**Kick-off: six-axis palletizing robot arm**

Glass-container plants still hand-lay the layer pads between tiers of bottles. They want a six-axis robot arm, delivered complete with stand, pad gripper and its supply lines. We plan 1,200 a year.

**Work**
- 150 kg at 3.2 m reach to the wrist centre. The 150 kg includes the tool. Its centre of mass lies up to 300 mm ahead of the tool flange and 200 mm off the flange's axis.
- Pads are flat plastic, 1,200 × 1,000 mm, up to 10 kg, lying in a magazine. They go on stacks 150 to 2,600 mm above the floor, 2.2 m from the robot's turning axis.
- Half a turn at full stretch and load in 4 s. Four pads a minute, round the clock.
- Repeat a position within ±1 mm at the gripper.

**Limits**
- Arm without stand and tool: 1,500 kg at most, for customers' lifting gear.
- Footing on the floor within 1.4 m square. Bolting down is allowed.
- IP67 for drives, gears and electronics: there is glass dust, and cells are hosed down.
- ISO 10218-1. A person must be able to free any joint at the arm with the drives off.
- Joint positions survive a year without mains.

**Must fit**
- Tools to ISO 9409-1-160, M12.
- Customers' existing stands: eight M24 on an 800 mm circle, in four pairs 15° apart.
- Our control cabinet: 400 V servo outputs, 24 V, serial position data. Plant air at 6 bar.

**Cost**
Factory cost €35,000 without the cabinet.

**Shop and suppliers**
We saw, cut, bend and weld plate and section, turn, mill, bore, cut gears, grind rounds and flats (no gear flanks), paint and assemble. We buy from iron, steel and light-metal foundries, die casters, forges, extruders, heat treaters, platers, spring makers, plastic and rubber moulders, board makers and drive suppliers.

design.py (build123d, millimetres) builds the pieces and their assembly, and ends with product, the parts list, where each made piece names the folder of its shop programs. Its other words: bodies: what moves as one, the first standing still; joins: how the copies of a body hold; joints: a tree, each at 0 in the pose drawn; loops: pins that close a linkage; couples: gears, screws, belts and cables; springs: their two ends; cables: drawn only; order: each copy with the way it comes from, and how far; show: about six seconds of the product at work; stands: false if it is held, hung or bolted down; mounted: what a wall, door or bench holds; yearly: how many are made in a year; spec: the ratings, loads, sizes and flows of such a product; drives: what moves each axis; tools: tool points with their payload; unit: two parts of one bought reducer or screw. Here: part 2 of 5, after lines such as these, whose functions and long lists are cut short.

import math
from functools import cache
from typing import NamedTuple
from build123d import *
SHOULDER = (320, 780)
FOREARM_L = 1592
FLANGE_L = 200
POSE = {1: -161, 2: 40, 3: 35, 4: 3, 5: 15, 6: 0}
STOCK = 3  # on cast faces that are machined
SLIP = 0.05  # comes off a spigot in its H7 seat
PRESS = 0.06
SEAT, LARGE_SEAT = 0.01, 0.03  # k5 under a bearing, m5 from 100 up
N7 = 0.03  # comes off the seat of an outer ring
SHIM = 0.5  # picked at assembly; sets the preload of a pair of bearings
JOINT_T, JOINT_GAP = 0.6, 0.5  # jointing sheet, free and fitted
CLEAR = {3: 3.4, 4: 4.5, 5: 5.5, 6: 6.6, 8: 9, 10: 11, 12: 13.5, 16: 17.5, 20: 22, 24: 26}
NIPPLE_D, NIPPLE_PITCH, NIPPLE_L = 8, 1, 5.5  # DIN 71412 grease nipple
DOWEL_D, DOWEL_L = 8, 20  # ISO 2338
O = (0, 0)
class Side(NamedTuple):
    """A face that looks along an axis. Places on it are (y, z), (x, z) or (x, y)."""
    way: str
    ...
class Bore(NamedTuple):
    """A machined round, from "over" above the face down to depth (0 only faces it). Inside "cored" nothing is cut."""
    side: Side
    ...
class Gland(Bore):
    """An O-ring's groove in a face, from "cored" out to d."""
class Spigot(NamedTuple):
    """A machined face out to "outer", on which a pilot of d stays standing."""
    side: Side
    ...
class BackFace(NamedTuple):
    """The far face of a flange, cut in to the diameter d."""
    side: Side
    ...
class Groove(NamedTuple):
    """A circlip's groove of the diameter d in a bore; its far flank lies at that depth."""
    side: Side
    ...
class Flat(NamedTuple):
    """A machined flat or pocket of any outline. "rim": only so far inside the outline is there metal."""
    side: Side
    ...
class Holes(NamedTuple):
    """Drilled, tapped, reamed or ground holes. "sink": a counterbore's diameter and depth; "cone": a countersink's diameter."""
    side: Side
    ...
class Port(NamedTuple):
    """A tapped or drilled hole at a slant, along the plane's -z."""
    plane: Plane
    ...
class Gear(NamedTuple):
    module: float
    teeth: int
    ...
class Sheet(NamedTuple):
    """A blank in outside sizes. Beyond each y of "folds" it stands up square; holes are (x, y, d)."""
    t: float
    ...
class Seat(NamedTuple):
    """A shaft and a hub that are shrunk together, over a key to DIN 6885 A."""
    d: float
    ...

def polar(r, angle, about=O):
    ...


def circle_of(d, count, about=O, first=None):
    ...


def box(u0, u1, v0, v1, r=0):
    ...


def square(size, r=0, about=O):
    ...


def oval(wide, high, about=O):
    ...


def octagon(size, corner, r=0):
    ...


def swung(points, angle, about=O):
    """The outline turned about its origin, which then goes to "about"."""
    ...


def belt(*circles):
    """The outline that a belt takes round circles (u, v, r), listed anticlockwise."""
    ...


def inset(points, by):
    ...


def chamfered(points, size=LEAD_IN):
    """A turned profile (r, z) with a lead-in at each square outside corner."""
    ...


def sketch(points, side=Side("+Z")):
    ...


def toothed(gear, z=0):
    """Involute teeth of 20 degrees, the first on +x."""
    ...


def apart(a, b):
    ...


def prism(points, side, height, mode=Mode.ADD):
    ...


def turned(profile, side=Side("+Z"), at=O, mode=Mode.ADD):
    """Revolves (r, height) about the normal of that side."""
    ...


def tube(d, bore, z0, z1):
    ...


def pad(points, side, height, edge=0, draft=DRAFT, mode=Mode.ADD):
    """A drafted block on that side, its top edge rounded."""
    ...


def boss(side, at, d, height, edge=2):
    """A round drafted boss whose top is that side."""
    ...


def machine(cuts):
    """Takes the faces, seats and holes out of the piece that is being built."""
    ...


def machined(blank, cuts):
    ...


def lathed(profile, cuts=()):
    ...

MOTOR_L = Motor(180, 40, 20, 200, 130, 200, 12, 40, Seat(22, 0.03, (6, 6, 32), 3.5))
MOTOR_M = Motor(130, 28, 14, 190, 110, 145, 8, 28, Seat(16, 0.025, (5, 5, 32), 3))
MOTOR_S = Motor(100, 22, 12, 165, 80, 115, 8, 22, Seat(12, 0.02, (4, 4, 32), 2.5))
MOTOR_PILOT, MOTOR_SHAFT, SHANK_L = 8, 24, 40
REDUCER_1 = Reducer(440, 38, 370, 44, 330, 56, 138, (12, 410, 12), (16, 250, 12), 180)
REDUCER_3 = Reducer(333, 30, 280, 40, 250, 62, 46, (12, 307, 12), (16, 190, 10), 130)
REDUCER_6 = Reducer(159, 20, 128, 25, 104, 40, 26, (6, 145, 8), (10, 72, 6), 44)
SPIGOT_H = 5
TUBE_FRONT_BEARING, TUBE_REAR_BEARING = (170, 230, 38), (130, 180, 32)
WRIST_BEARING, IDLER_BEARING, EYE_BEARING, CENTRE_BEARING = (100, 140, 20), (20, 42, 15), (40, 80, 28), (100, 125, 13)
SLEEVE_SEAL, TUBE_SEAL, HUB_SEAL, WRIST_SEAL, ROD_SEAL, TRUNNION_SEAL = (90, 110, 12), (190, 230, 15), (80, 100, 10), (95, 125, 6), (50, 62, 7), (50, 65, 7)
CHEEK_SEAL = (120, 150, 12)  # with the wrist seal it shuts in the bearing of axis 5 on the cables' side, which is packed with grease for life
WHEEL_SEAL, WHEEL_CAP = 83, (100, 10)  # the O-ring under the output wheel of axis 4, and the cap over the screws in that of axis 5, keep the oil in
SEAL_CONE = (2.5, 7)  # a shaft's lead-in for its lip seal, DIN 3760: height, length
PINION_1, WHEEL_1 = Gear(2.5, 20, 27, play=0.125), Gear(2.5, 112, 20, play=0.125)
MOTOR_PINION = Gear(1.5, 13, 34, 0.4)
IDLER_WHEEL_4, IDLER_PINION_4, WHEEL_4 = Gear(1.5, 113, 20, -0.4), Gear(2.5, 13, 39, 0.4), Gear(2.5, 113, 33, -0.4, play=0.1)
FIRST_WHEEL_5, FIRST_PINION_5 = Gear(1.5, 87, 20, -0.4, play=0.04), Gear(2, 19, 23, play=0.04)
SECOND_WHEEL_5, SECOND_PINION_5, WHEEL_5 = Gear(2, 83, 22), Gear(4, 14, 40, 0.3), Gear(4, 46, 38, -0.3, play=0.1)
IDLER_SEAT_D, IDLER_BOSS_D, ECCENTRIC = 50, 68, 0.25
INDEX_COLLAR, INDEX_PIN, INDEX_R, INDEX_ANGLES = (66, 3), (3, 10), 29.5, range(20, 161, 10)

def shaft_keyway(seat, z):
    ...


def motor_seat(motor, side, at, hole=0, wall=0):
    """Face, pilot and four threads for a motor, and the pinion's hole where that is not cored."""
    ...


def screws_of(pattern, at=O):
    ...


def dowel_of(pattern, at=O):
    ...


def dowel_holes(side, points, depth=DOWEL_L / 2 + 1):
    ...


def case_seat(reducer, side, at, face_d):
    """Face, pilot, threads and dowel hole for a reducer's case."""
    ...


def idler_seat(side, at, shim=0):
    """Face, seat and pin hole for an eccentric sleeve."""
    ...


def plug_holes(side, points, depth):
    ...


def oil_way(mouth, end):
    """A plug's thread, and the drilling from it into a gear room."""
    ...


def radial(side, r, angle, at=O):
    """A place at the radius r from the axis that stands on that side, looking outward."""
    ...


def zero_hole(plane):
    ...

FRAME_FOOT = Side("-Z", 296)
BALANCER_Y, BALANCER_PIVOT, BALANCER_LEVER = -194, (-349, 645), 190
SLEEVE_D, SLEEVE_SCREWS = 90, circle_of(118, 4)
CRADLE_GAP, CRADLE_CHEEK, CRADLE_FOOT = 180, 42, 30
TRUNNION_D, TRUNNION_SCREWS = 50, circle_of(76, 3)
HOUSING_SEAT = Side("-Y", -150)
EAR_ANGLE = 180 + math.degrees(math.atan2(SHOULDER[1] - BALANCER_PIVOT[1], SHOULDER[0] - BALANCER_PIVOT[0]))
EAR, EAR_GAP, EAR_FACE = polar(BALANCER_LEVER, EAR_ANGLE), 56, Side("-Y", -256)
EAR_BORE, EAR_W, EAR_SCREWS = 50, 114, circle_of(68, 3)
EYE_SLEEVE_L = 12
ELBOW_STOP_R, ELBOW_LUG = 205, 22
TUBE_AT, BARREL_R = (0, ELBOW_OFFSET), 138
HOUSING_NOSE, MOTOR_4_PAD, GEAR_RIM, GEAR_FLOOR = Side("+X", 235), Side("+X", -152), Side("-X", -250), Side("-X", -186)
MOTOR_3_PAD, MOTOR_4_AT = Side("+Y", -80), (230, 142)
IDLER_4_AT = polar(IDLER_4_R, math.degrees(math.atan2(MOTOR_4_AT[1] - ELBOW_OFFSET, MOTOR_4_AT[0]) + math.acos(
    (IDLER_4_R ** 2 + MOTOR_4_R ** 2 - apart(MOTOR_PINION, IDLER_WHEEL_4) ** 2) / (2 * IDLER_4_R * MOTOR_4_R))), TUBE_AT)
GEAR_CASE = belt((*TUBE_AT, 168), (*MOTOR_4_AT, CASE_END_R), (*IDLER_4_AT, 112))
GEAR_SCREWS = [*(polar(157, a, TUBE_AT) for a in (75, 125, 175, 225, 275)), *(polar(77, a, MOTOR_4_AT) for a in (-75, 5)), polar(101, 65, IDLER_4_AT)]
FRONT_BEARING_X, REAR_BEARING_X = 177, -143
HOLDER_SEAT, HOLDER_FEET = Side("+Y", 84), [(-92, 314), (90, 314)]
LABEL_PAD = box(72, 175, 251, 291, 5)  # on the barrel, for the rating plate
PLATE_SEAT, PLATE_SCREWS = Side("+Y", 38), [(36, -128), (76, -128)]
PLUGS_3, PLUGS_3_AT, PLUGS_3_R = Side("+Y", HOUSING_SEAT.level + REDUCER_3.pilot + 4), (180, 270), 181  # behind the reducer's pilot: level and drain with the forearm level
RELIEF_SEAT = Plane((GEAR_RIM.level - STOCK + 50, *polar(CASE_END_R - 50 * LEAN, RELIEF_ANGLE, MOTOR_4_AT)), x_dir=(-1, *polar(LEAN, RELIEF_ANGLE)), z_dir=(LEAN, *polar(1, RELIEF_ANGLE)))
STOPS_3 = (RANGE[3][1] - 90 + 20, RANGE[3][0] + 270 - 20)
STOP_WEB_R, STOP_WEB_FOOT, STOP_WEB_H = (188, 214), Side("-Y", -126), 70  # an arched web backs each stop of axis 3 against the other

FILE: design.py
HOUSING_CUTS = [
    *case_seat(REDUCER_3, HOUSING_SEAT, O, 346), *motor_seat(MOTOR_L, MOTOR_3_PAD, O, 62, 29),
    Bore(HOUSING_NOSE, TUBE_AT, 2 * BARREL_R + 4, cored=218), Bore(HOUSING_NOSE, TUBE_AT, TUBE_FRONT_BEARING[1] - N7, HOUSING_NOSE.level - FRONT_BEARING_X, 204, fit=True),
    *motor_seat(MOTOR_M, MOTOR_4_PAD, MOTOR_4_AT, 40, 30),
    Flat(GEAR_RIM, inset(GEAR_CASE, -3), rim=28), Holes(GEAR_RIM, GEAR_SCREWS, 8, 16, "tap"),
    Bore(GEAR_FLOOR, TUBE_AT, TUBE_REAR_BEARING[1] - N7, REAR_BEARING_X - GEAR_FLOOR.level, 158, fit=True),
    *idler_seat(GEAR_FLOOR, IDLER_4_AT),
    *(oil_way(*(tuple(PLUGS_3.point(polar(r, angle))) for r in (PLUGS_3_R, 124))) for angle in PLUGS_3_AT), Port(RELIEF_SEAT, 8, 12),
    zero_hole(radial(Side("+Y", -136), 182, 180)), zero_hole(radial(Side("+X", 222), 135, 0, TUBE_AT)),
    *(Bore(HOLDER_SEAT, p, 38, over=20) for p in HOLDER_FEET), Holes(HOLDER_SEAT, HOLDER_FEET, 10, 14, "tap"),
    Flat(PLATE_SEAT, box(12, 100, -148, -106, 12)), Holes(PLATE_SEAT, PLATE_SCREWS, 8, 16, "tap")]


@cache
def cast_arm_housing():
    nose, well = HOUSING_NOSE.level + STOCK, square(218, 26)
    with BuildPart() as room:
        turned([(0, -200), (87, -200), (87, REAR_BEARING_X - STOCK), (82, REAR_BEARING_X - STOCK), (82, -130), (125, -130, 10), (125, 160, 10), (105, 163),
                (105, FRONT_BEARING_X + STOCK), (112, FRONT_BEARING_X + STOCK), (112, 250), (0, 250)], Side("+X"), TUBE_AT)
        prism(inset(well, -12), Side("+Y", -96), 260, Mode.SUBTRACT)
        turned(tube(344, 0, -160, -95), Side("+Y"), mode=Mode.SUBTRACT)
    with BuildPart() as label:
        pad(LABEL_PAD, Side("+Y", 90), 50)
        turned(tube(2 * BARREL_R + 4, 2 * BARREL_R - 8, 0, nose), Side("+X"), TUBE_AT, Mode.INTERSECT)
    with BuildPart() as housing:
        turned([(0, -170), (BARREL_R + 14, -170), (BARREL_R, -120, 60), (BARREL_R, 200, 60), (BARREL_R - 5, nose, 5), (0, nose)], Side("+X"), TUBE_AT)
        turned([(0, HOUSING_SEAT.level - STOCK), (170, HOUSING_SEAT.level - STOCK), (173, -92, 14), (0, -92)], Side("+Y"))
        pad(belt((0, 0, 182), (120, -50, 92), (196, 110, 34)), Side("+Y", -144), 26, 10)
        loft([sketch(box(-138, 152, -144, 150, 90), Side("+Y", -120)), sketch(box(-122, 124, -122, 150, 40), Side("+Y", 36))], ruled=True)  # shroud of motor 3
        prism([(118, -40), (226, 74, 10), (226, 120), (118, 120)], Side("+Y", -50), 18)  # rib under the nose
        pad(GEAR_CASE, GEAR_RIM.up(STOCK).back(), 90, 14, draft=1)
        prism(square(MOTOR_M.square + 2, 14, MOTOR_4_AT), MOTOR_4_PAD.up(-24), 24 + STOCK)
        prism(box(20, 92, -141, -112, 10), PLATE_SEAT.up(-30), 30 + STOCK)
        add(label.part)
        for p in HOLDER_FEET:
            boss(HOLDER_SEAT.up(STOCK), p, 30, 75)
        for angle in PLUGS_3_AT:
            with Locations(radial(PLUGS_3, PLUGS_3_R, angle)):
                Cone(18, 16, 50, align=(Align.CENTER, Align.CENTER, Align.MAX))
        for angle in STOPS_3:
            pad(swung(box(160, ELBOW_STOP_R + 26, -19, 19, 7), angle), Side("+Y", -140), 44, 4)
            pad(swung(box(ELBOW_STOP_R - 26, ELBOW_STOP_R + 26, -19, 19, 7), angle), Side("-Y", -140), 62, 4)
        half = (STOPS_3[1] - STOPS_3[0]) / 2
        inner, outer = ([polar(r + 1, -half), (r / math.cos(math.radians(half)), 0, r - 4), polar(r + 1, half)] for r in STOP_WEB_R)
        pad(swung(outer + inner[::-1], STOPS_3[0] + half), STOP_WEB_FOOT, STOP_WEB_H, 4)
        add(room.part, mode=Mode.SUBTRACT)
        prism(well, MOTOR_3_PAD.up(STOCK), 260, Mode.SUBTRACT)
        turned([(0, -170), (137, -170), (137, -107, 2), (0, -107)], Side("+Y"), mode=Mode.SUBTRACT)
        pad(inset(GEAR_CASE, 21), GEAR_RIM.up(STOCK).back(), 73, 5, draft=1, mode=Mode.SUBTRACT)
        turned(tube(212, 174, -8, 0), GEAR_FLOOR, TUBE_AT)
        boss(GEAR_FLOOR, IDLER_4_AT, IDLER_BOSS_D, 8)
    return housing.part


def make_arm_housing():
    return machined(cast_arm_housing(), HOUSING_CUTS)


# ================================================================ tube shaft and extender (z along the forearm)
TUBE_END, TUBE_FLANGE, EXTENDER_END, COLLAR_D = -218, 655, 1090, 230
TUBE_COLLAR, EXTENDER_COLLAR, COLLAR_PILOT = 35, 50, 160
COLLAR_SCREWS, COLLAR_DOWEL, COLLAR_WASHER = circle_of(204, 12), (0, 102), (13, 24, 2.5)
TUBE_WINDOW, TUBE_OVAL, TUBE_OVAL_AT = Side("+Y", 97), (96, 172), (0, 395)
TUBE_OVAL_SCREWS = [(x, z) for x in (-14, 14) for z in (-73, 73)]
TUBE_PAD = oval(38, 66, (0, 561))  # for the foundry's mark
# The screws alone hold 3200 N m by friction on oily faces; the dowels back them.
WHEEL_4_HOLES, WHEEL_DOWEL = circle_of(104, 12, first=0), (12, 30)
WHEEL_4_DOWELS, WHEEL_4_SCREWS = WHEEL_4_HOLES[::6], [p for k, p in enumerate(WHEEL_4_HOLES) if k % 6]
TUBE_FOOT, GLAND_DEPTH = Side("-Z", TUBE_END), 2.3
TUBE_SHOULDER = FRONT_BEARING_X + TUBE_FRONT_BEARING[2]
TUBE_TURNED = [(64, TUBE_END), (65 + LARGE_SEAT / 2, TUBE_END + 1), (65 + LARGE_SEAT / 2, REAR_BEARING_X + 6), (66.5, REAR_BEARING_X + 6), (68, REAR_BEARING_X + 9), (68, 130), (84, FRONT_BEARING_X - 4),
               (85 + LARGE_SEAT / 2, FRONT_BEARING_X - 2), (85 + LARGE_SEAT / 2, TUBE_SHOULDER), (94, TUBE_SHOULDER), (95, TUBE_SHOULDER + 2), (95, 244), (96.5, 244), (100, 249)]
TUBE_CUTS = [
    Bore(Side("+Z", TUBE_FLANGE), O, COLLAR_D + 4, cored=140), Bore(Side("+Z", TUBE_FLANGE), O, COLLAR_PILOT, SPIGOT_H + 1, 140, fit=True),
    BackFace(Side("+Z", TUBE_FLANGE), O, 183, TUBE_COLLAR, COLLAR_D), Holes(Side("+Z", TUBE_FLANGE), COLLAR_SCREWS, CLEAR[12], TUBE_COLLAR + 1),
    Bore(TUBE_FOOT, O, 142, cored=64), Gland(TUBE_FOOT, O, WHEEL_SEAL + 2, GLAND_DEPTH, WHEEL_SEAL - 6, 0.5),
    Holes(TUBE_FOOT, WHEEL_4_SCREWS, 12, 24, "tap"), Holes(TUBE_FOOT, WHEEL_4_DOWELS, WHEEL_DOWEL[0], WHEEL_DOWEL[1] / 2, "ream"),
    Flat(TUBE_WINDOW, oval(TUBE_OVAL[0] + 10, TUBE_OVAL[1] + 10, TUBE_OVAL_AT), rim=34), Holes(TUBE_WINDOW, swung(TUBE_OVAL_SCREWS, 0, TUBE_OVAL_AT), 6, 16, "tap"),
    dowel_holes(Side("+Z", TUBE_FLANGE), [COLLAR_DOWEL]), zero_hole(radial(Side("+Z", 265), 98, 90)),
    *(Port(radial(Side("+Z", TUBE_FLANGE - 12), COLLAR_D / 2, angle), 6, 9) for angle in (30, 120))]  # for the user's hose clips
BRACKET_SEAT, BRACKET_SCREWS = Side("-X", -120), [(0, TUBE_FLANGE + 19), (0, EXTENDER_END - 32)]
EXTENDER_ENDS, EXTENDER_BOSS = [Side("-Z", TUBE_FLANGE), Side("+Z", EXTENDER_END)], (Side("+X", 123), BRACKET_SCREWS[0])
EXTENDER_CLAMP_SEAT, EXTENDER_CLAMP_AT = Side("+Y", -66), (0, 1005)
EXTENDER_CUTS = [
    *(Spigot(side, O, COLLAR_PILOT - SLIP, SPIGOT_H, COLLAR_D + 6) for side in EXTENDER_ENDS),
    Holes(Side("-Z", TUBE_FLANGE), COLLAR_SCREWS, 12, 28, "tap"), *(dowel_holes(side, [COLLAR_DOWEL]) for side in EXTENDER_ENDS),
    Port(EXTENDER_CLAMP_SEAT.back(21).plane(EXTENDER_CLAMP_AT), 8, 25), Holes(EXTENDER_BOSS[0], [EXTENDER_BOSS[1]], 8, 16, "tap"), Port(radial(Side("+Z", EXTENDER_END - 38), COLLAR_D / 2, 30), 6, 12),
    BackFace(Side("+Z", EXTENDER_END), O, 179, EXTENDER_COLLAR, COLLAR_D + 20), Holes(Side("+Z", EXTENDER_END), COLLAR_SCREWS, CLEAR[12], EXTENDER_COLLAR + 1),
    *(Bore(BRACKET_SEAT, p, 34, over=6) for p in BRACKET_SCREWS), Holes(BRACKET_SEAT, BRACKET_SCREWS, 8, 16, "tap")]


@cache
def cast_tube_shaft():
    start, end, collar = TUBE_END - STOCK, TUBE_FLANGE + STOCK, TUBE_FLANGE - TUBE_COLLAR - STOCK
    with BuildPart() as shaft:
        turned([(35, start), (68, start), (71, -130), (71, 125), (88, 170), (88, 213.2), (98, 213.5), (98, 260, 200), (95, 480, 200), (88, 545, 200), (88, collar - 1, 3), (COLLAR_D / 2, collar, 2), (COLLAR_D / 2, end),
                (74, end), (78, 600, 100), (78, 545, 100), (85, 480, 100), (85, 255, 30), (74, 215, 30), (72, 175, 30), (56, 130, 30), (56, -150, 20), (35, -188, 10)])
        pad(oval(TUBE_OVAL[0] + 8, TUBE_OVAL[1] + 8, TUBE_OVAL_AT), Side("+Y", 70), TUBE_WINDOW.level + STOCK - 70)
        pad(TUBE_PAD, Side("+Y", 83), 9, 2)
        turned(tube(168, 0, 290, 490), mode=Mode.SUBTRACT)
        prism(oval(TUBE_OVAL[0] - 28, TUBE_OVAL[1] - 50, TUBE_OVAL_AT), Side("+Y", 60), 50, Mode.SUBTRACT)
    return shaft.part


def make_tube_shaft():
    with BuildPart() as shaft:
        add(cast_tube_shaft())
        turned([(0, TUBE_END), *TUBE_TURNED, (110, TUBE_TURNED[-1][1]), (110, TUBE_END - 10), (0, TUBE_END - 10)], mode=Mode.SUBTRACT)
        machine(TUBE_CUTS)
    return shaft.part


@cache
def cast_extender():
    a, b, r, pilot = TUBE_FLANGE - STOCK, EXTENDER_END + STOCK, COLLAR_D / 2, COLLAR_PILOT / 2 + STOCK
    collar = EXTENDER_END - EXTENDER_COLLAR - STOCK
    with BuildPart() as extender:
        turned([(70, TUBE_FLANGE - SPIGOT_H), (pilot, TUBE_FLANGE - SPIGOT_H), (pilot, a), (r, a), (r, a + 42, 9), (87, a + 46, 10), (87, collar - 1, 4), (r, collar, 2), (r, b), (pilot, b), (pilot, EXTENDER_END + SPIGOT_H),
                (70, EXTENDER_END + SPIGOT_H), (73, collar - 10, 50), (73, a + 55, 50)])
        for p in BRACKET_SCREWS:
            turned([(0, -16), (15, -16), (14, 2), (0, 3)], BRACKET_SEAT, p)
        turned([(0, -19), (15, -19), (14, -1), (0, 0)], *EXTENDER_BOSS)
        boss(EXTENDER_CLAMP_SEAT, EXTENDER_CLAMP_AT, 44, 10)
    return extender.part


def make_extender():
    return machined(cast_extender(), EXTENDER_CUTS)


# ================================================================ wrist (origin at the wrist centre)
FORK_FOOT = Side("-X", EXTENDER_END - FOREARM_L)
FORK_GAP, FORK_THROAT = 87, -200
GEAR_CHEEK, CABLE_CHEEK = Side("+Y", 146), Side("-Y", -128)
CHEEK_FLOORS = [Side("+Y", 107), Side("-Y", -107)]
BEARING_FACES = [side.up(7) for side in CHEEK_FLOORS]
SEAL_BOSS_D, SEAL_GAP = 168, BEARING_FACES[1].level - CABLE_CHEEK.level - CHEEK_SEAL[2]  # between the bearing and the cheek seal
MOTOR_5_PAD, WRIST_CLAMP_AT = Side("-Y", 85), (-170, 52)
SECOND_5_AT = (-apart(SECOND_PINION_5, WHEEL_5), 0)
FIRST_5_AT = (SECOND_5_AT[0] - apart(FIRST_PINION_5, SECOND_WHEEL_5), 0)
MOTOR_5_AT = (FIRST_5_AT[0] - apart(MOTOR_PINION, FIRST_WHEEL_5), 0)
CHEEK = belt((0, 0, 121), (-396, 0, 102))
FAR_CHEEK = belt((0, 0, 131), (-392, 0, 104))
FAR_SCREWS = [(x, way * z) for x, z in ((84, 84), (-94, 113), (-291, 100), (-454, 68)) for way in (1, -1)]
CHEEKS = [(GEAR_CHEEK, CHEEK), (CABLE_CHEEK, FAR_CHEEK)]
CHEEK_SCREWS = [(x, way * z) for x, z in ((77, 77), (-94, 105), (-291, 96), (-455, 69)) for way in (1, -1)]
CHEEK_DOWELS = [(x, way * z) for x, z in ((-170, 102), (20, 108)) for way in (1, -1)]
FORK_CUTS = [
    Bore(FORK_FOOT, O, COLLAR_D + 6, cored=130), Bore(FORK_FOOT, O, COLLAR_PILOT, SPIGOT_H + 1, 130, fit=True), Holes(FORK_FOOT, COLLAR_SCREWS, 12, 23, "tap"),
    *(cut for (side, cheek), screws in zip(CHEEKS, (CHEEK_SCREWS, FAR_SCREWS)) for cut in (Flat(side, inset(cheek, -4), rim=30), Holes(side, screws, 8, 14, "tap"))),
    dowel_holes(GEAR_CHEEK, CHEEK_DOWELS, DOWEL_L / 2), dowel_holes(FORK_FOOT, [COLLAR_DOWEL[::-1]]),
    Bore(CABLE_CHEEK, O, SEAL_BOSS_D + 6, cored=128), Bore(CABLE_CHEEK, O, *CHEEK_SEAL[1:], 128, 1, True),
    *(cut for side, gap in zip(BEARING_FACES, (0, SEAL_GAP)) for cut in (
        Bore(side.up(gap), O, WRIST_BEARING[1] - N7, WRIST_BEARING[2] + gap, 112, fit=True), Bore(side.up(-WRIST_BEARING[2]), O, WRIST_SEAL[1], 8, 112, 1, True))),
    *(cut for at in (FIRST_5_AT, SECOND_5_AT) for cut in idler_seat(BEARING_FACES[0], at)),
    Holes(CHEEK_FLOORS[1], [WRIST_CLAMP_AT], 8, 12, "tap"), zero_hole(radial(Side("+Y", 97), 122, 90)),
    *motor_seat(MOTOR_M, MOTOR_5_PAD, MOTOR_5_AT, 40, 24)]


@cache
def cast_wrist_fork():
    foot = FORK_FOOT.level - STOCK
    back = [(foot + 34, 226, 226, 112), (-420, 232, 232, 96), (-320, 236, 240, 84), (FORK_THROAT, 236, 244, 76), (-120, 232, 236, 72), (-40, 226, 196, 70)]  # x, width, height, corner
    with BuildPart() as fork:
        loft([sketch(box(-w / 2, w / 2, -h / 2, h / 2, r), Side("+X", x)) for x, w, h, r in back])
        turned([(0, foot), (COLLAR_D / 2, foot), (COLLAR_D / 2, foot + 38, 8), (100, foot + 60), (0, foot + 60)], Side("+X"))
        for side, cheek in CHEEKS:
            pad(inset(cheek, -2.5), Side(side.way), abs(side.level) + STOCK, draft=1)
        prism(box(FORK_THROAT, 200, -FORK_GAP, FORK_GAP, 14), Side("+Z", -150), 300, Mode.SUBTRACT)
        for side, (_, cheek) in zip(CHEEK_FLOORS, CHEEKS):
            prism(inset(cheek, 22), side, 60, Mode.SUBTRACT)
        loft([sketch(box(-94, MOTOR_5_PAD.level - STOCK, -half, half, r), Side("+X", x)) for x, half, r in ((foot + 40, 84, 70), (-400, 100, 40), (FORK_THROAT - 12, 106, 36))], ruled=True, mode=Mode.SUBTRACT)
        prism(box(-450, FORK_THROAT - 13, -82, 82, 24), MOTOR_5_PAD.up(STOCK - 1), 220, Mode.SUBTRACT)
        turned(tube(138, 0, foot - 5, foot + 80), Side("+X"), mode=Mode.SUBTRACT)
        for at in (FIRST_5_AT, SECOND_5_AT):
            boss(BEARING_FACES[0], at, IDLER_BOSS_D, 9)
        boss(BEARING_FACES[0], O, WRIST_BEARING[1] + 20, 9)
        boss(CABLE_CHEEK.up(STOCK), O, SEAL_BOSS_D, 26)
        turned(tube(CHEEK_SEAL[1] - 2 * STOCK, 0, STOCK - CHEEK_SEAL[2], STOCK + 1), CABLE_CHEEK, mode=Mode.SUBTRACT)
        for side in BEARING_FACES:
            turned(tube(WRIST_BEARING[1] - 2 * STOCK, 0, STOCK - WRIST_BEARING[2], CHEEK_SEAL[2]), side, mode=Mode.SUBTRACT)
        turned(tube(WRIST_SEAL[1] - 2 * STOCK, 0, -120, 120), Side("+Y"), mode=Mode.SUBTRACT)
    return fork.part


def make_wrist_fork():
    return machined(cast_wrist_fork(), FORK_CUTS)


TILT_HALF, TILT_BODY, TILT_ROOM = 84, 164, 136
TILT_SIDES = [Side("+Y", TILT_HALF), Side("-Y", -TILT_HALF)]
TILT_NOSE, TILT_SEAT, MOTOR_6_PAD, TILT_TAIL = Side("+X", 168), Side("+X", 135), Side("-X", 85), Side("-X", -62)
HUB_SCREWS, HUB_DOWELS, HUB_PILOT, HUB_RECESS = circle_of(72, 8), circle_of(72, 4, first=0), WRIST_SEAL[0] - 2 * SEAL_CONE[0], 3
TAIL_SCREWS = [(y, z) for y in (-40, 40) for z in (-75, 75)]
PLUGS_6, PLUG_6_AT = [Side("+Z", 105), Side("-Z", -105)], (106, 0)
NOSE_THREADS = Side("+X", 147)  # for the user's hose brackets
TILT_CUTS = [
    Bore(TILT_NOSE, O, 216, cored=152), Bore(TILT_SEAT, O, 162, cored=116, over=34), *case_seat(REDUCER_6, TILT_SEAT, O, 164)[1:],
    *motor_seat(MOTOR_S, MOTOR_6_PAD, O, 34, 20), Flat(TILT_TAIL, square(TILT_BODY + 14, 20), rim=34), Holes(TILT_TAIL, TAIL_SCREWS, 5, 12, "tap"),
    *(cut for side in TILT_SIDES for cut in (Bore(side, O, 122), Bore(side, O, HUB_PILOT, HUB_RECESS, fit=True), Holes(side.up(-HUB_RECESS), HUB_SCREWS, 10, 16, "tap"))),
    Holes(TILT_SIDES[0].up(-HUB_RECESS), HUB_DOWELS, 8, 8, "ream"), Bore(TILT_SIDES[1].up(-HUB_RECESS), O, 50, 15, over=1), *(oil_way(*(tuple(side.point(PLUG_6_AT, up)) for up in (0, -44))) for side in PLUGS_6),
    *(Holes(side.up(-1), [(NOSE_THREADS.level, z) for z in (-44, 44)], 6, 6, "tap") for side in TILT_SIDES), *(Port(radial(NOSE_THREADS, 106, angle), 6, 9) for angle in (50, 130, 230, 310)),
    zero_hole(radial(Side("+Y", 30), TILT_BODY / 2, 90)), zero_hole(radial(TILT_NOSE.up(-10), 106, 90))]


@cache
def cast_tilt_housing():
    nose, tail = TILT_NOSE.level + STOCK, TILT_TAIL.level - STOCK
    with BuildPart() as tilt:
        turned([(0, 56), (80, 56), (101, 88, 16), (101, 138, 3), (106, 142, 3), (106, nose), (0, nose)], Side("+X"))
        prism(box(0, 200, 1 - TILT_HALF, TILT_HALF - 1), Side("+Z", -120), 240, Mode.INTERSECT)
        prism(square(TILT_BODY, 34), Side("+X", tail), 96 - tail)
        turned(tube(2 * TILT_HALF + 2, 0, 122, nose), Side("+X"))
        for side in TILT_SIDES:
            boss(side.up(STOCK), O, 116, 10)
        for side in PLUGS_6:
            boss(side, PLUG_6_AT, 34, 16)
        prism(square(TILT_ROOM, 24), MOTOR_6_PAD.up(STOCK), 160, Mode.SUBTRACT)
        turned([(0, 80), (14, 80), (14, 104), (61, 104, 3), (61, TILT_SEAT.level + STOCK), (79, TILT_SEAT.level + STOCK), (79, 180), (0, 180)], Side("+X"), mode=Mode.SUBTRACT)
    return tilt.part


def make_tilt_housing():
    return machined(cast_tilt_housing(), TILT_CUTS)


# ================================================================ cast covers
GEAR_COVER_H, WRIST_COVER_H, CABLE_COVER_H, CAP_H, TAIL_H, CAP_WALL = 34, 55, 28, 55, 96, 5
WRIST_BAND, WRIST_BEVEL = 62, 13  # half the width of the wrist cover's flat middle, and the slope of its sides
GEAR_DOWELS = [polar(157, 150, TUBE_AT), polar(77, -35, MOTOR_4_AT)]
HOUSING_CUTS.append(dowel_holes(GEAR_RIM, GEAR_DOWELS, DOWEL_L / 2))
PLUGS_4, PLUGS_5 = [polar(112, a, TUBE_AT) for a in (90, 270)], [(-146, -35), (-146, 35)]
COVER_BEARING_4, COVER_BEARING_5 = GEAR_RIM.up(3).back(), GEAR_CHEEK.up(33).back()
COVER_GRIP = 18  # under the heads of the covers' screws
WRIST_TOP, WRIST_THREADS = GEAR_CHEEK.up(WRIST_COVER_H), [(-110, -41), (-110, 41)]  # for the user's hose bracket


def cover_cuts(side, points, height, screws, dowels=()):
    joint = side.up(JOINT_GAP).back()
    return [Flat(joint, inset(points, -4), rim=30), Holes(side.up(height), screws, CLEAR[8], height + 1, sink=(14, height - COVER_GRIP)), *([dowel_holes(joint, dowels)] if dowels else [])]


GEAR_COVER_CUTS = [
    *cover_cuts(GEAR_RIM, GEAR_CASE, GEAR_COVER_H, GEAR_SCREWS, GEAR_DOWELS), *idler_seat(COVER_BEARING_4, IDLER_4_AT, SHIM),
    Bore(GEAR_RIM.up(18).back(), TUBE_AT, HUB_SEAL[1], HUB_SEAL[2], fit=True), Bore(GEAR_RIM.up(28).back(), TUBE_AT, HUB_SEAL[0] + 3, 6.5, over=1),
    plug_holes(GEAR_RIM.up(GEAR_COVER_H), PLUGS_4, 12)]
WRIST_COVER_CUTS = [
    *cover_cuts(GEAR_CHEEK, CHEEK, WRIST_COVER_H, CHEEK_SCREWS, CHEEK_DOWELS), *idler_seat(COVER_BEARING_5, FIRST_5_AT, SHIM), *idler_seat(COVER_BEARING_5, SECOND_5_AT, SHIM),
    plug_holes(WRIST_TOP, PLUGS_5, 12), Holes(WRIST_TOP, WRIST_THREADS, 6, 10, "tap"), Holes(WRIST_TOP, CHEEK_DOWELS, 6, WRIST_COVER_H - 10)]  # the dowels' holes are vented
CABLE_COVER_CUTS = cover_cuts(CABLE_CHEEK, FAR_CHEEK, CABLE_COVER_H, FAR_SCREWS)
TAIL_CUTS = [Flat(TILT_TAIL.back(), square(TILT_BODY + 8, 30), rim=28), Holes(TILT_TAIL.back(), TAIL_SCREWS, CLEAR[5], 10)]


def lid(side, points, height, edge, wall):
    pad(points, side.up(-STOCK), height + STOCK, edge)
    pad(inset(points, 21), side.up(-STOCK), height + STOCK - wall, 6, mode=Mode.SUBTRACT)


@cache
def cast_gear_cover():
    with BuildPart() as cover:
        lid(GEAR_RIM, GEAR_CASE, GEAR_COVER_H, 16, 8)
        boss(COVER_BEARING_4, IDLER_4_AT, IDLER_BOSS_D, 26)
        boss(GEAR_RIM.up(18).back(), TUBE_AT, 118, 11)
    return cover.part


@cache
def cast_wrist_cover():
    foot, top = GEAR_CHEEK.up(-STOCK), WRIST_TOP.level
    eaves = top - 80 * math.tan(math.radians(WRIST_BEVEL))
    roof = [(120, -WRIST_BAND - 80), (eaves, -WRIST_BAND - 80), (top, -WRIST_BAND, 30), (top, WRIST_BAND, 30), (eaves, WRIST_BAND + 80), (120, WRIST_BAND + 80)]
    with BuildPart() as room:
        pad(inset(CHEEK, 21), foot, WRIST_COVER_H + STOCK - 8, 6)
        prism(inset(roof, 7.5), Side("+X", -520), 660, Mode.INTERSECT)
    with BuildPart() as cover:
        pad(CHEEK, foot, WRIST_COVER_H + STOCK + 1, 22)
        prism(roof, Side("+X", -520), 660, Mode.INTERSECT)
        add(room.part, mode=Mode.SUBTRACT)
        for at in (FIRST_5_AT, SECOND_5_AT):
            boss(COVER_BEARING_5, at, IDLER_BOSS_D, 17)
        for at in WRIST_THREADS:
            boss(COVER_BEARING_5.up(-4), at, 22, 13)
    return cover.part


@cache
def cast_cable_cover():
    with BuildPart() as cover:
        lid(CABLE_CHEEK, FAR_CHEEK, CABLE_COVER_H, 14, 6)
    return cover.part


@cache
def cast_tail_cap():
    cup = box(-76, 76, -66, 66, 30)
    with BuildPart() as cap:
        pad(square(TILT_BODY, 34), TILT_TAIL.up(-STOCK), 6 + STOCK, 1.5)
        pad(cup, TILT_TAIL, TAIL_H, 14)
        pad(inset(cup, CAP_WALL), TILT_TAIL.up(-STOCK), TAIL_H + STOCK - CAP_WALL, 10, mode=Mode.SUBTRACT)
    return cap.part


def cap_screws(motor):
    return [(x * (motor.square / 2 - motor.corner - 10), y * (motor.square / 2 - 11)) for x in (-1, 1) for y in (-1, 1)]


def cap_cuts(motor):
    return [Flat(Side("-Z"), square(motor.square + 6, 30), rim=30), Holes(Side("+Z", CAP_H), cap_screws(motor), CLEAR[5], CAP_H + 1, sink=(10, 5))]


@cache
def cast_motor_cap(motor):
    shape = octagon(motor.square, motor.corner, 12)
    with BuildPart() as room:
        pad(inset(shape, CAP_WALL), Side("+Z", -STOCK), CAP_H + STOCK - CAP_WALL, 3)
        for x, y in cap_screws(motor):
            pad(oval(14, 40, (x, y + math.copysign(13, y))), Side("-Z", CAP_H - 3), CAP_H + STOCK, mode=Mode.SUBTRACT)
    with BuildPart() as cap:
        pad(shape, Side("+Z", -STOCK), CAP_H + STOCK, 4)
        add(room.part, mode=Mode.SUBTRACT)
    return cap.part


def make_gear_cover():
    return machined(cast_gear_cover(), GEAR_COVER_CUTS)


def make_wrist_cover():
    return machined(cast_wrist_cover(), WRIST_COVER_CUTS)


def make_cable_cover():
    return machined(cast_cable_cover(), CABLE_COVER_CUTS)


def make_tail_cap():
    return machined(cast_tail_cap(), TAIL_CUTS)


def make_large_motor_cap():
    return machined(cast_motor_cap(MOTOR_L), cap_cuts(MOTOR_L))


def make_small_motor_cap():
    return machined(cast_motor_cap(MOTOR_M), cap_cuts(MOTOR_M))


# ================================================================ balancer (z along the rod, 0 at the trunnions)
CAN_R, CAN_WALL, CAN_FLANGE_R = 153, 11, 162
CAN_REAR, CAN_NOSE, CAN_SEAT = Side("-Z", -140), Side("+Z", 392), 367
CAN_SIDES = [Side("+Y", CRADLE_GAP - 2), Side("-Y", 2 - CRADLE_GAP)]
CAN_SCREWS, GUIDE_SCREWS = circle_of(304, 10), circle_of(116, 6, first=0)
BUSH, BUSH_OVER = (50, 56, 24), 0.06  # ISO 4379: the bore is E6, so much over size, and pressing in closes it by 0.05
ROD_PLAY, FRONT_BUSH_AT = 0.08, 14  # the rod is left 0.09 of play, a trunnion 0.06; grease goes in ahead of the front bush and along its grooves to the rear one
ROD_D, GUIDE_D, GUIDE_END, GUIDE_FLANGE, CLAMP_RING_T, END_COVER_T = 50, 80, 190, 14, 9, 16
PISTON_BACK, PISTON_SEAT, SEAT_STEP = -142, -127, 4
EYE_R, EYE_T, EYE_NECK = 52, 44, 72
CIRCLIP = (72, 83.5, 2.5)  # DIN 472, for a bore of 80
EYE_Z = math.dist(SHOULDER, BALANCER_PIVOT) - BALANCER_LEVER  # with the lower arm upright
ROD_START, ROD_END, ROD_THREAD = -110, EYE_Z - EYE_NECK, 30
# At the end of axis 2's range the stroke is 200, and each spring has 15 % of its travel left; none is solid before the stop's damper is.
SPRING_WIRE = "54SiCrV6 spring steel, quenched and tempered to 1800 MPa"
SPRINGS = {"outer": (25, 274, 5.75, 680), "middle": (21, 216, 7.5, 650), "inner": (16, 166, 10.25, 650)}  # wire, outside, active coils, free length
SPRING_PILOTS = [outside / 2 - wire - 1 for wire, outside, *_ in SPRINGS.values()]
EYE_NOW = polar(BALANCER_LEVER, EAR_ANGLE - POSE[2], SHOULDER)
STROKE = math.dist(EYE_NOW, BALANCER_PIVOT) - EYE_Z

SPRING_STEP = {which: k * SEAT_STEP for k, which in enumerate(SPRINGS)}  # each step centres the spring outside it
SPRING_FITTED = {which: CAN_SEAT - PISTON_SEAT - STROKE - 2 * step for which, step in SPRING_STEP.items()}
CAN_CUTS = [
    Bore(CAN_REAR, O, 2 * CAN_FLANGE_R + 6, cored=276), Holes(CAN_REAR, CAN_SCREWS, 8, 18, "tap"),
    Bore(CAN_NOSE, O, 156, cored=68), Bore(CAN_NOSE, O, GUIDE_D, 42, 68, fit=True), Holes(CAN_NOSE, GUIDE_SCREWS, 8, 16, "tap"),
    *(cut for side in CAN_SIDES for cut in (Bore(side, O, 98), Bore(side, O, *TRUNNION_SEAL[1:], fit=True), Bore(side.up(-TRUNNION_SEAL[2]), O, *BUSH[1:], over=1, fit=True)))]
JACK_SEAT, JACK_HOLES = CAN_REAR.up(33), [(0, -114), (0, 114)]  # two screws put in here hold the piston, and take the springs' pull off the eye
END_COVER_CUTS = [Bore(CAN_REAR.back(), O, 2 * CAN_FLANGE_R + 6, cored=266), Holes(CAN_REAR.up(END_COVER_T), CAN_SCREWS, CLEAR[8], END_COVER_T + 1, sink=(14, 6)),
                  plug_holes(JACK_SEAT, JACK_HOLES, 26)]
PISTON_STEPS = [(r, PISTON_SEAT + (k + rise) * SEAT_STEP) for k, r in enumerate(SPRING_PILOTS) for rise in (0, 1)]
PISTON = chamfered([(12.5, PISTON_BACK), (138, PISTON_BACK), (138, PISTON_SEAT), *PISTON_STEPS[:-1], (SPRING_PILOTS[-1], ROD_START + 5), (ROD_D / 2, ROD_START + 5), (ROD_D / 2, ROD_START), (12.5, ROD_START)])
ROD = chamfered([(0, ROD_START), ((ROD_D - ROD_PLAY) / 2, ROD_START), ((ROD_D - ROD_PLAY) / 2, ROD_END), (12, ROD_END), (12, ROD_END + ROD_THREAD), (0, ROD_END + ROD_THREAD)], 2)
ROD_RELIEF = (20, 6)
ROD_CUTS = [Holes(Side("-Z", ROD_START), [O], 24, 39, "tap")]
GUIDE_TOP = CAN_NOSE.level + GUIDE_FLANGE
FRONT_BUSH = GUIDE_TOP - FRONT_BUSH_AT - BUSH[2]
GUIDE = chamfered([(BUSH[1] / 2, GUIDE_END), (36, GUIDE_END), (36, CAN_NOSE.level - 46), ((GUIDE_D - SLIP) / 2, CAN_NOSE.level - 40), ((GUIDE_D - SLIP) / 2, CAN_NOSE.level), (70, CAN_NOSE.level),
                   (70, GUIDE_TOP), (BUSH[1] / 2, GUIDE_TOP), (BUSH[1] / 2, FRONT_BUSH), (26, FRONT_BUSH), (26, GUIDE_END + BUSH[2]), (BUSH[1] / 2, GUIDE_END + BUSH[2])], 0.5)
GUIDE_CUTS = [Holes(Side("+Z", GUIDE_TOP), GUIDE_SCREWS, CLEAR[8], GUIDE_FLANGE + 1), Port(radial(CAN_NOSE.up(GUIDE_FLANGE / 2), 70, -90), NIPPLE_D, 8, NIPPLE_PITCH, beyond=33)]
CLAMP_RING = chamfered([(26, 0), (70, 0), (70, CLAMP_RING_T), (ROD_SEAL[1] / 2, CLAMP_RING_T), (ROD_SEAL[1] / 2, 2), (26, 2)], 0.5)
CLAMP_RING_CUTS = [Holes(Side("+Z", CLAMP_RING_T), GUIDE_SCREWS, CLEAR[8], CLAMP_RING_T + 1)]
EYE = belt((0, 0, EYE_R), (6 - STOCK - EYE_NECK, 20, 6), (6 - STOCK - EYE_NECK, -20, 6))
EYE_RIM = (EYE_T - EYE_BEARING[2]) / 2
EYE_CUTS = [Bore(Side("+Z", EYE_T / 2), O, EYE_BEARING[1] - N7, EYE_T - EYE_RIM, 62, 1, True), Bore(Side("+Z", -EYE_BEARING[2] / 2), O, 72, EYE_RIM + 0.5, 62, 1),
            Groove(Side("+Z", EYE_T / 2), O, CIRCLIP[1], EYE_RIM, CIRCLIP[2] + 0.15), Port(radial(Side("+Z"), EYE_R, -110), NIPPLE_D, 8, NIPPLE_PITCH, beyond=3),
            Flat(Side("-X", -EYE_NECK), box(-34, 34, -30, 30, 11)), Holes(Side("-X", -EYE_NECK), [O], 24, 42, "tap")]
# The three screws in the pin's flange clamp a shim, the bearing's inner ring and the sleeve against the inner ear. The sleeve lies in the eye, centred by its rim, while that is hung.
PIN_SHOULDER, PIN_L, PIN_PLAY = BALANCER_Y - EYE_BEARING[2] / 2 - EAR_FACE.level - SHIM, EAR_W - 1, 0.02
EAR_PIN = chamfered([(0, -PIN_L), (EYE_BEARING[0] / 2 - 1.6, -PIN_L), ((EYE_BEARING[0] - PIN_PLAY) / 2, 4 - PIN_L), ((EYE_BEARING[0] - PIN_PLAY) / 2, -PIN_SHOULDER),
                     ((EAR_BORE - PIN_PLAY) / 2, -PIN_SHOULDER), ((EAR_BORE - PIN_PLAY) / 2, 0), (41, 0), (41, 8), (0, 8)])
EAR_PIN_CUTS = [Holes(Side("+Z", 8), EAR_SCREWS, CLEAR[6], 9), Holes(Side("+Z", 8), [O], 12, 20, "tap")]  # the thread takes a puller
EYE_SLEEVE = chamfered([(20.05, 0), (25, 0), (25, 4), (39, 4), (39, 7), (25, 7), (25, EYE_SLEEVE_L), (20.05, EYE_SLEEVE_L)], 0.5)
TRUNNION_L = CRADLE_CHEEK + 2 + TRUNNION_SEAL[2] + BUSH[2] - 0.3
TRUNNION = chamfered([(0, -TRUNNION_L), (TRUNNION_D / 2 - 1.8, -TRUNNION_L), ((TRUNNION_D - SLIP) / 2, 4 - TRUNNION_L), ((TRUNNION_D - SLIP) / 2, 0), (49, 0), (49, 6), (0, 6)])
TRUNNION_CUTS = [Holes(Side("+Z", 6), TRUNNION_SCREWS, CLEAR[6], 7, cone=13.6),
                 Holes(Side("+Z", 6), [O], NIPPLE_D, 8, "tap", fine=NIPPLE_PITCH, beyond=round(TRUNNION_L) - 4)]  # the grease goes in behind the bush and out past the seal


@cache
def cast_balancer_housing():
    rear, nose, r = CAN_REAR.level - STOCK, CAN_NOSE.level + STOCK, CAN_R - CAN_WALL
    with BuildPart() as can:
        turned([(0, rear), (CAN_FLANGE_R, rear), (CAN_FLANGE_R, -112, 6), (CAN_R, -96, 12), (CAN_R, CAN_SEAT + 15, 18), (77, CAN_SEAT + 18, 4), (74, nose), (0, nose)])
        for side in CAN_SIDES:
            boss(side.up(STOCK), O, 88, 40)
        steps = [corner for k, pilot in enumerate(SPRING_PILOTS) for corner in ((pilot - 1, CAN_SEAT - k * SEAT_STEP), (pilot - 2, CAN_SEAT - (k + 1) * SEAT_STEP, 2))]
        turned([(0, rear), (r, rear), (r, CAN_SEAT, 4), *steps, (37, steps[-1][1]), (37, nose), (0, nose)], mode=Mode.SUBTRACT)
    return can.part


def make_balancer_housing():
    return machined(cast_balancer_housing(), CAN_CUTS)


@cache
def cast_balancer_cover():
    with BuildPart() as cover:
        turned([(142, -STOCK), (CAN_FLANGE_R + 1, -STOCK), (CAN_FLANGE_R, END_COVER_T, 9), (143, END_COVER_T, 6), (80, 36, 120), (0, 36), (0, 25), (78, 25, 100), (141, 5, 3)], CAN_REAR)
        for p in JACK_HOLES:
            boss(JACK_SEAT, p, 32, 15)
    return cover.part


def make_balancer_cover():
    return machined(cast_balancer_cover(), END_COVER_CUTS)


def make_piston():
    return lathed(PISTON)


def make_piston_rod():
    with BuildPart() as rod:
        turned(ROD)
        turned(tube(26, ROD_RELIEF[0], ROD_END, ROD_END + ROD_RELIEF[1]), mode=Mode.SUBTRACT)
        machine(ROD_CUTS)
    return rod.part


def make_guide_tube():
    return lathed(GUIDE, GUIDE_CUTS)


def make_clamp_ring():
    return lathed(CLAMP_RING, CLAMP_RING_CUTS)


@cache
def cast_rod_eye():
    with BuildPart() as eye:
        for side in (Side("+Z"), Side("-Z")):
            pad(EYE, side, EYE_T / 2, 3)
        Hole(33)
    return eye.part


def make_rod_eye():
    return machined(cast_rod_eye(), EYE_CUTS)


def make_eye_pin():
    return lathed(EAR_PIN, EAR_PIN_CUTS)


def make_eye_sleeve():
    return lathed(EYE_SLEEVE)


def make_trunnion():
    return lathed(TRUNNION, TRUNNION_CUTS)


def spring(which):
    wire, outside = SPRINGS[which][:2]
    return lathed(tube(outside, outside - 2 * wire, 0, SPRING_FITTED[which]))


def make_outer_spring():
    return spring("outer")


def make_middle_spring():
    return spring("middle")


def make_inner_spring():
    return spring("inner")


# ================================================================ gears and shafts
HUB_L, CENTRE_SCREWS, CENTRE_PILOT, CENTRE_WEB = BEARING_FACES[0].level - TILT_HALF + HUB_RECESS, circle_of(120, 6), 106, 10
CENTRE_Z = FRAME_FOOT.level + REDUCER_1.pilot + 5  # the centre wheel's underside
HUB_JOURNAL, HUB_TRACK = (WRIST_BEARING[0] + LARGE_SEAT) / 2, HUB_L - WRIST_BEARING[2]  # the seal's track is smaller, and passes the bearing untouched
HUB_NOSE = [((HUB_PILOT - SLIP) / 2, 0), ((HUB_PILOT - SLIP) / 2, HUB_RECESS), (WRIST_SEAL[0] / 2, HUB_RECESS + SEAL_CONE[1]), (WRIST_SEAL[0] / 2, HUB_TRACK), (HUB_JOURNAL, HUB_TRACK)]
TILT_WHEEL_L, CABLE_HUB_L, TILT_WHEEL_SINK, CABLE_HUB_SINK = HUB_L + 2 + WHEEL_5.width, HUB_L + SEAL_GAP + CHEEK_SEAL[2], 26, 20
HUB_BORE, HUB_GROMMET_AT, HUB_CABLES = 50, 11, [(14, 7, 10), (14, -7, 6)]
WHEEL_4_RECESS, CAP_SEAT = 4, Side("+Z", TILT_WHEEL_L - WHEEL_CAP[1])
SMALL_SEAT, WIDE_SEAT = Seat(25, PRESS, (8, 7, 18), 4), Seat(42, 0.08, (12, 8, 20), 5)


class Geared(NamedTuple):
    """A turned blank, its teeth and where they start, its holes and pockets, and the seat that its bore goes on."""
    profile: list
    gear: Gear
    start: float
    cuts: list = ()
    keyed: Seat = None


def shank_pinion(gear, motor):
    r = (motor.socket.d + motor.socket.press) / 2
    return Geared(chamfered([(0, -SHANK_L), (r, -SHANK_L), (r, 0), (gear.tip, 0), (gear.tip, gear.width), (0, gear.width)], 0.4), gear, 0, [shaft_keyway(motor.socket, -SHANK_L / 2)])


def pinion_shaft(gear, length, teeth, wheel, seat):
    """A journal at each end; teeth start at "teeth"; the keyed wheel stops at the shoulder "wheel"."""
    journal, r, width, abutment, neck = (IDLER_BEARING[0] + SEAT) / 2, (seat.d + seat.press) / 2, IDLER_BEARING[2], (SMALL_SEAT.d + PRESS) / 2, math.floor(gear.tip - 2.25 * gear.module)
    blank = [(gear.tip, teeth), (gear.tip, teeth + gear.width)]
    middle = ([(r, wheel), (neck, wheel), (neck, teeth), *blank, (abutment, teeth + gear.width)] if wheel < teeth else
              [(abutment, teeth), *blank, (neck, teeth + gear.width), (neck, wheel), (r, wheel), (r, length - width - 1), (abutment, length - width - 1)])
    keyway = shaft_keyway(seat, wheel + math.copysign(seat.key[2] / 2 + 1, wheel - teeth))
    return Geared(chamfered([(0, 0), (journal, 0), (journal, width), (abutment, width), *middle, (abutment, length - width), (journal, length - width), (journal, length), (0, length)], 0.4), gear, teeth, [keyway])


def keyed_wheel(gear, seat):
    return Geared(chamfered(tube(2 * gear.tip, seat.d, 0, gear.width), 0.4), gear, 0, keyed=seat)


GEARS = {
    "axis_1_pinion": shank_pinion(PINION_1, MOTOR_L),
    "wrist_pinion": shank_pinion(MOTOR_PINION, MOTOR_M),
    "centre_wheel": Geared(chamfered([*tube(2 * WHEEL_1.tip, CENTRE_PILOT, 0, WHEEL_1.width)[:3], (80, WHEEL_1.width), (80, CENTRE_WEB), (CENTRE_PILOT / 2, CENTRE_WEB)], 0.4), WHEEL_1, 0,
                           [Holes(Side("+Z", CENTRE_WEB), CENTRE_SCREWS, CLEAR[6], CENTRE_WEB + 1)]),
    "idler_shaft": pinion_shaft(IDLER_PINION_4, 97, 41, 39, SMALL_SEAT),
    "idler_wheel": keyed_wheel(IDLER_WHEEL_4, SMALL_SEAT),
    "tube_wheel": Geared(chamfered([(65.04, 0), (WHEEL_4.tip, 0), (WHEEL_4.tip, WHEEL_4.width), (HUB_SEAL[0] / 2, WHEEL_4.width), (HUB_SEAL[0] / 2, 74 - SEAL_CONE[1]),
                                    (HUB_SEAL[0] / 2 - SEAL_CONE[0], 74), (33, 74), (33, WHEEL_4_RECESS), (65.04, WHEEL_4_RECESS)], 0.4), WHEEL_4, 0,
                         [Holes(Side("+Z", WHEEL_4.width), WHEEL_4_SCREWS, CLEAR[12], WHEEL_4.width), Holes(Side("+Z", WHEEL_4.width), WHEEL_4_DOWELS, WHEEL_DOWEL[0], WHEEL_4.width, "grind")]),
    "first_shaft": pinion_shaft(FIRST_PINION_5, 95, 56, 37, SMALL_SEAT),
    "first_wheel": keyed_wheel(FIRST_WHEEL_5, SMALL_SEAT),
    "second_shaft": pinion_shaft(SECOND_PINION_5, 95, 16, 57, WIDE_SEAT),
    "second_wheel": keyed_wheel(SECOND_WHEEL_5, WIDE_SEAT),
    "tilt_wheel": Geared(chamfered([(0, 0), *HUB_NOSE, (HUB_JOURNAL, HUB_L), (55, HUB_L), (55, HUB_L + 2), (WHEEL_5.tip, HUB_L + 2), (WHEEL_5.tip, TILT_WHEEL_L), (0, TILT_WHEEL_L)], 0.4),
                         WHEEL_5, HUB_L + 2, [Bore(Side("+Z", TILT_WHEEL_L), O, *WHEEL_CAP, over=1, fit=True),
                                              Holes(CAP_SEAT, HUB_SCREWS, CLEAR[10], CAP_SEAT.level + 1, sink=(17, TILT_WHEEL_SINK - WHEEL_CAP[1])), dowel_holes(Side("-Z"), HUB_DOWELS, 13)])}
CABLE_HUB = chamfered([(HUB_BORE / 2, 0), *HUB_NOSE, (HUB_JOURNAL, HUB_L + SHIM), (55, HUB_L + SHIM), (55, HUB_L + SEAL_GAP), (CHEEK_SEAL[0] / 2, HUB_L + SEAL_GAP),
                       (CHEEK_SEAL[0] / 2, CABLE_HUB_L - SEAL_CONE[1]), (CHEEK_SEAL[0] / 2 - SEAL_CONE[0], CABLE_HUB_L), (HUB_BORE / 2, CABLE_HUB_L)], 0.4)
CABLE_HUB_CUTS = [Holes(Side("+Z", CABLE_HUB_L), HUB_SCREWS, CLEAR[10], CABLE_HUB_L + 1, sink=(17, CABLE_HUB_SINK))]
SPACER_4 = chamfered(tube(140, 130.2, 0, REAR_BEARING_X - TUBE_REAR_BEARING[2] - TUBE_END - WHEEL_4_RECESS - SHIM), 0.5)
SLEEVE_END = 0.2 - IDLER_BEARING[2]  # the collar stops it short of its seat's floor
BEARING_SLEEVE = chamfered([*tube(IDLER_SEAT_D + N7, IDLER_BEARING[1] - 2, SLEEVE_END, -INDEX_COLLAR[1])[:3], *tube(INDEX_COLLAR[0], IDLER_BEARING[1] - 2, -INDEX_COLLAR[1], 0)[1:]], 0.5)
BEARING_SLEEVE_CUTS = [Bore(Side("+Z"), (0, ECCENTRIC), IDLER_BEARING[1] - N7, IDLER_BEARING[2] + 0.5, 30, 1, True),
                       Holes(Side("+Z"), [polar(INDEX_R, angle) for angle in INDEX_ANGLES], INDEX_PIN[0] + 0.1, INDEX_COLLAR[1] + 0.5),
                       Holes(Side("+Z"), circle_of(2 * INDEX_R, 2, first=0), 4, INDEX_COLLAR[1] + 1.5, "tap")]
SLEEVE = chamfered([(40, -180), (SLEEVE_D / 2 - SEAL_CONE[0], -180), ((SLEEVE_D - SLIP) / 2, SEAL_CONE[1] - 180), ((SLEEVE_D - SLIP) / 2, 0), (67, 0), (67, 7), (44, 7), (40, 3)])
SLEEVE_GROOVE = (87, -10, -7.2)  # for an O-ring 87 x 2
SLEEVE_CUTS = [Flat(Side("+Z", 7), swung(box(-52, 52, 56, 82, 11), 45), 7.5, 1), Holes(Side("+Z", 7), swung(SLEEVE_SCREWS, 45), CLEAR[6], 8)]


def geared(name):
    profile, gear, start, cuts, keyed = GEARS[name]
    with BuildPart() as piece:
        turned(profile)
        gaps = Face(Wire.make_circle(gear.tip + 2, Plane.XY.offset(start)), [toothed(gear, start).outer_wire()])
        turned(tube(2 * gear.tip, 2 * gear.tip - 4, start, start + gear.width))
        extrude(gaps, gear.width, dir=(0, 0, 1), mode=Mode.SUBTRACT)
        if keyed:
            prism(box(0, keyed.keyway_to, -keyed.key[0] / 2, keyed.key[0] / 2), Side("+Z"), gear.width, Mode.SUBTRACT)
        machine(cuts)
    return piece.part


def make_axis_1_pinion():
    return geared("axis_1_pinion")


def make_wrist_pinion():
    return geared("wrist_pinion")


def make_centre_wheel():
    return geared("centre_wheel")


def make_idler_shaft():
    return geared("idler_shaft")


def make_idler_wheel():
    return geared("idler_wheel")


def make_tube_wheel():
    return geared("tube_wheel")


def make_first_shaft():
    return geared("first_shaft")


def make_first_wheel():
    return geared("first_wheel")


def make_second_shaft():
    return geared("second_shaft")


def make_second_wheel():
    return geared("second_wheel")


def make_tilt_wheel():
    return geared("tilt_wheel")


def make_cable_hub():
    return lathed(CABLE_HUB, CABLE_HUB_CUTS)


def make_bearing_sleeve():
    return lathed(BEARING_SLEEVE, BEARING_SLEEVE_CUTS)


def make_tube_spacer():
    return lathed(SPACER_4)


def make_cable_sleeve():
    with BuildPart() as sleeve:
        turned(SLEEVE)
        turned(tube(SLEEVE_D + 2, *SLEEVE_GROOVE), mode=Mode.SUBTRACT)
        machine(SLEEVE_CUTS)
    return sleeve.part


# ================================================================ tool disc and gripper (z along axis 6)
DISC_D, DISC_PILOT, DISC_T = 200, 100, FLANGE_L - TILT_SEAT.level - REDUCER_6.height  # ISO 9409-1-160-11-M12
DISC_WEB = 9
DISC_DOWEL, *DISC_THREADS = circle_of(160, 12, first=0)
TOOL_SCREWS, GRIPPER_SCREWS, GRIPPER_DOWELS = DISC_THREADS[::2], circle_of(76, 8), circle_of(76, 2, first=0)
SPACER_FLANGE_T, SPACER_TUBE, ADAPTER_T, GRIPPER_HUB_T = 12, (114.3, 6, 178), 25, 20
BEAM, CROSS_BEAM = (120, 60, 5, 800), (60, 40, 3, 640)  # wide, high, wall, long
CUP_SLEEVE = (25, 4, 33.6)  # inside a cross beam, between a cup and its nut
CUP_STEMS, EJECTOR_SCREWS, GRIPPER_CLAMP = [(0, -290), (0, 290)], [(170, 0), (250, 0)], 132
DISC = chamfered([(REDUCER_6.spigot_d / 2, 0), (DISC_D / 2, 0), (DISC_D / 2, DISC_T), (DISC_PILOT / 2, DISC_T), (DISC_PILOT / 2, DISC_WEB), (REDUCER_6.spigot_d / 2, DISC_WEB)])
DISC_CUTS = [Holes(Side("+Z", DISC_T), DISC_THREADS, 12, DISC_T + 4, "tap"), Holes(Side("+Z", DISC_T), [DISC_DOWEL], 12, DISC_T + 1, "ream"),
             Holes(Side("+Z", DISC_WEB), screws_of(REDUCER_6.carrier_screws), CLEAR[10], DISC_WEB + 1), dowel_holes(Side("+Z", DISC_WEB), [dowel_of(REDUCER_6.carrier_screws)], DISC_WEB + 1),
             zero_hole(radial(Side("+Z", 10), DISC_D / 2, 180))]
SPACER_FLANGE = chamfered([(20, -SPIGOT_H), ((DISC_PILOT - SLIP) / 2, -SPIGOT_H), ((DISC_PILOT - SLIP) / 2, 0), (DISC_D / 2, 0), (DISC_D / 2, SPACER_FLANGE_T),
                           (50.8, SPACER_FLANGE_T), (50.8, SPACER_FLANGE_T + 3), (20, SPACER_FLANGE_T + 3)])
SPACER_FLANGE_CUTS = [Holes(Side("+Z", SPACER_FLANGE_T), TOOL_SCREWS, CLEAR[12], SPACER_FLANGE_T + 1), Holes(Side("+Z", SPACER_FLANGE_T), [DISC_DOWEL], 12, SPACER_FLANGE_T + 1, "ream")]
ADAPTER = chamfered([(DISC_PILOT / 2, 0), (DISC_D / 2, 0), (DISC_D / 2, ADAPTER_T), (20, ADAPTER_T), (20, ADAPTER_T - DISC_WEB), (DISC_PILOT / 2, ADAPTER_T - DISC_WEB)])
ADAPTER_CUTS = [Holes(Side("-Z"), TOOL_SCREWS, 12, ADAPTER_T + 4, "tap"), Holes(Side("-Z", ADAPTER_T - DISC_WEB), GRIPPER_SCREWS, CLEAR[10], DISC_WEB + 1),
                Holes(Side("-Z"), [DISC_DOWEL], 12, 14, "ream"), dowel_holes(Side("-Z", ADAPTER_T - DISC_WEB), GRIPPER_DOWELS, DISC_WEB + 1)]
# A pad is welded on the bare beam, with a fillet all round that lies open to the torch. The adapter's screws and dowels go through the hub into pad and beam.
GRIPPER_PAD, GRIPPER_DOWEL = Sheet(10, box(-100, 100, -45, 45, 15)), (8, 35)
GRIPPER_HUB = chamfered([(0, -4), (20 - SLIP / 2, -4), (20 - SLIP / 2, 0), (69, 0), (69, GRIPPER_HUB_T), (0, GRIPPER_HUB_T)])
GRIPPER_HUB_CUTS = [Holes(Side("-Z"), GRIPPER_SCREWS, CLEAR[10], GRIPPER_HUB_T + 1), dowel_holes(Side("-Z"), GRIPPER_DOWELS, GRIPPER_HUB_T + 1)]
PAD_CUTS, UNDER_PAD_CUTS = ([Holes(side, GRIPPER_SCREWS, 10, t + 3, "tap"), dowel_holes(side, GRIPPER_DOWELS, t + 1)]
                            for side, t in ((Side("-Z"), GRIPPER_PAD.t), (Side("-Z", -BEAM[1] / 2), BEAM[2])))  # cut in line after welding
BEAM_CUTS = [Holes(Side("-Z", -BEAM[1] / 2), EJECTOR_SCREWS, 5, 9, "tap"), Holes(Side("-Z", -BEAM[1] / 2), [(GRIPPER_CLAMP, 0)], CLEAR[8], 6),
             Holes(Side("+Z", BEAM[1] / 2), [(GRIPPER_CLAMP, 0)], 16, 6)]
CROSS_BEAM_CUTS = [Holes(Side("+Z", CROSS_BEAM[1] / 2), [p[::-1] for p in CUP_STEMS], 16.5, CROSS_BEAM[1] + 1)]


def box_tube(wide, high, wall, length):
    """Hollow section along x."""
    section = box(-wide / 2, wide / 2, -high / 2, high / 2, 2 * wall)
    prism(section, Side("+X", -length / 2), length)
    prism(inset(section, wall), Side("+X", -length / 2), length, Mode.SUBTRACT)


def make_tool_disc():
    return lathed(DISC, DISC_CUTS)


def make_spacer_flange():
    return lathed(SPACER_FLANGE, SPACER_FLANGE_CUTS)
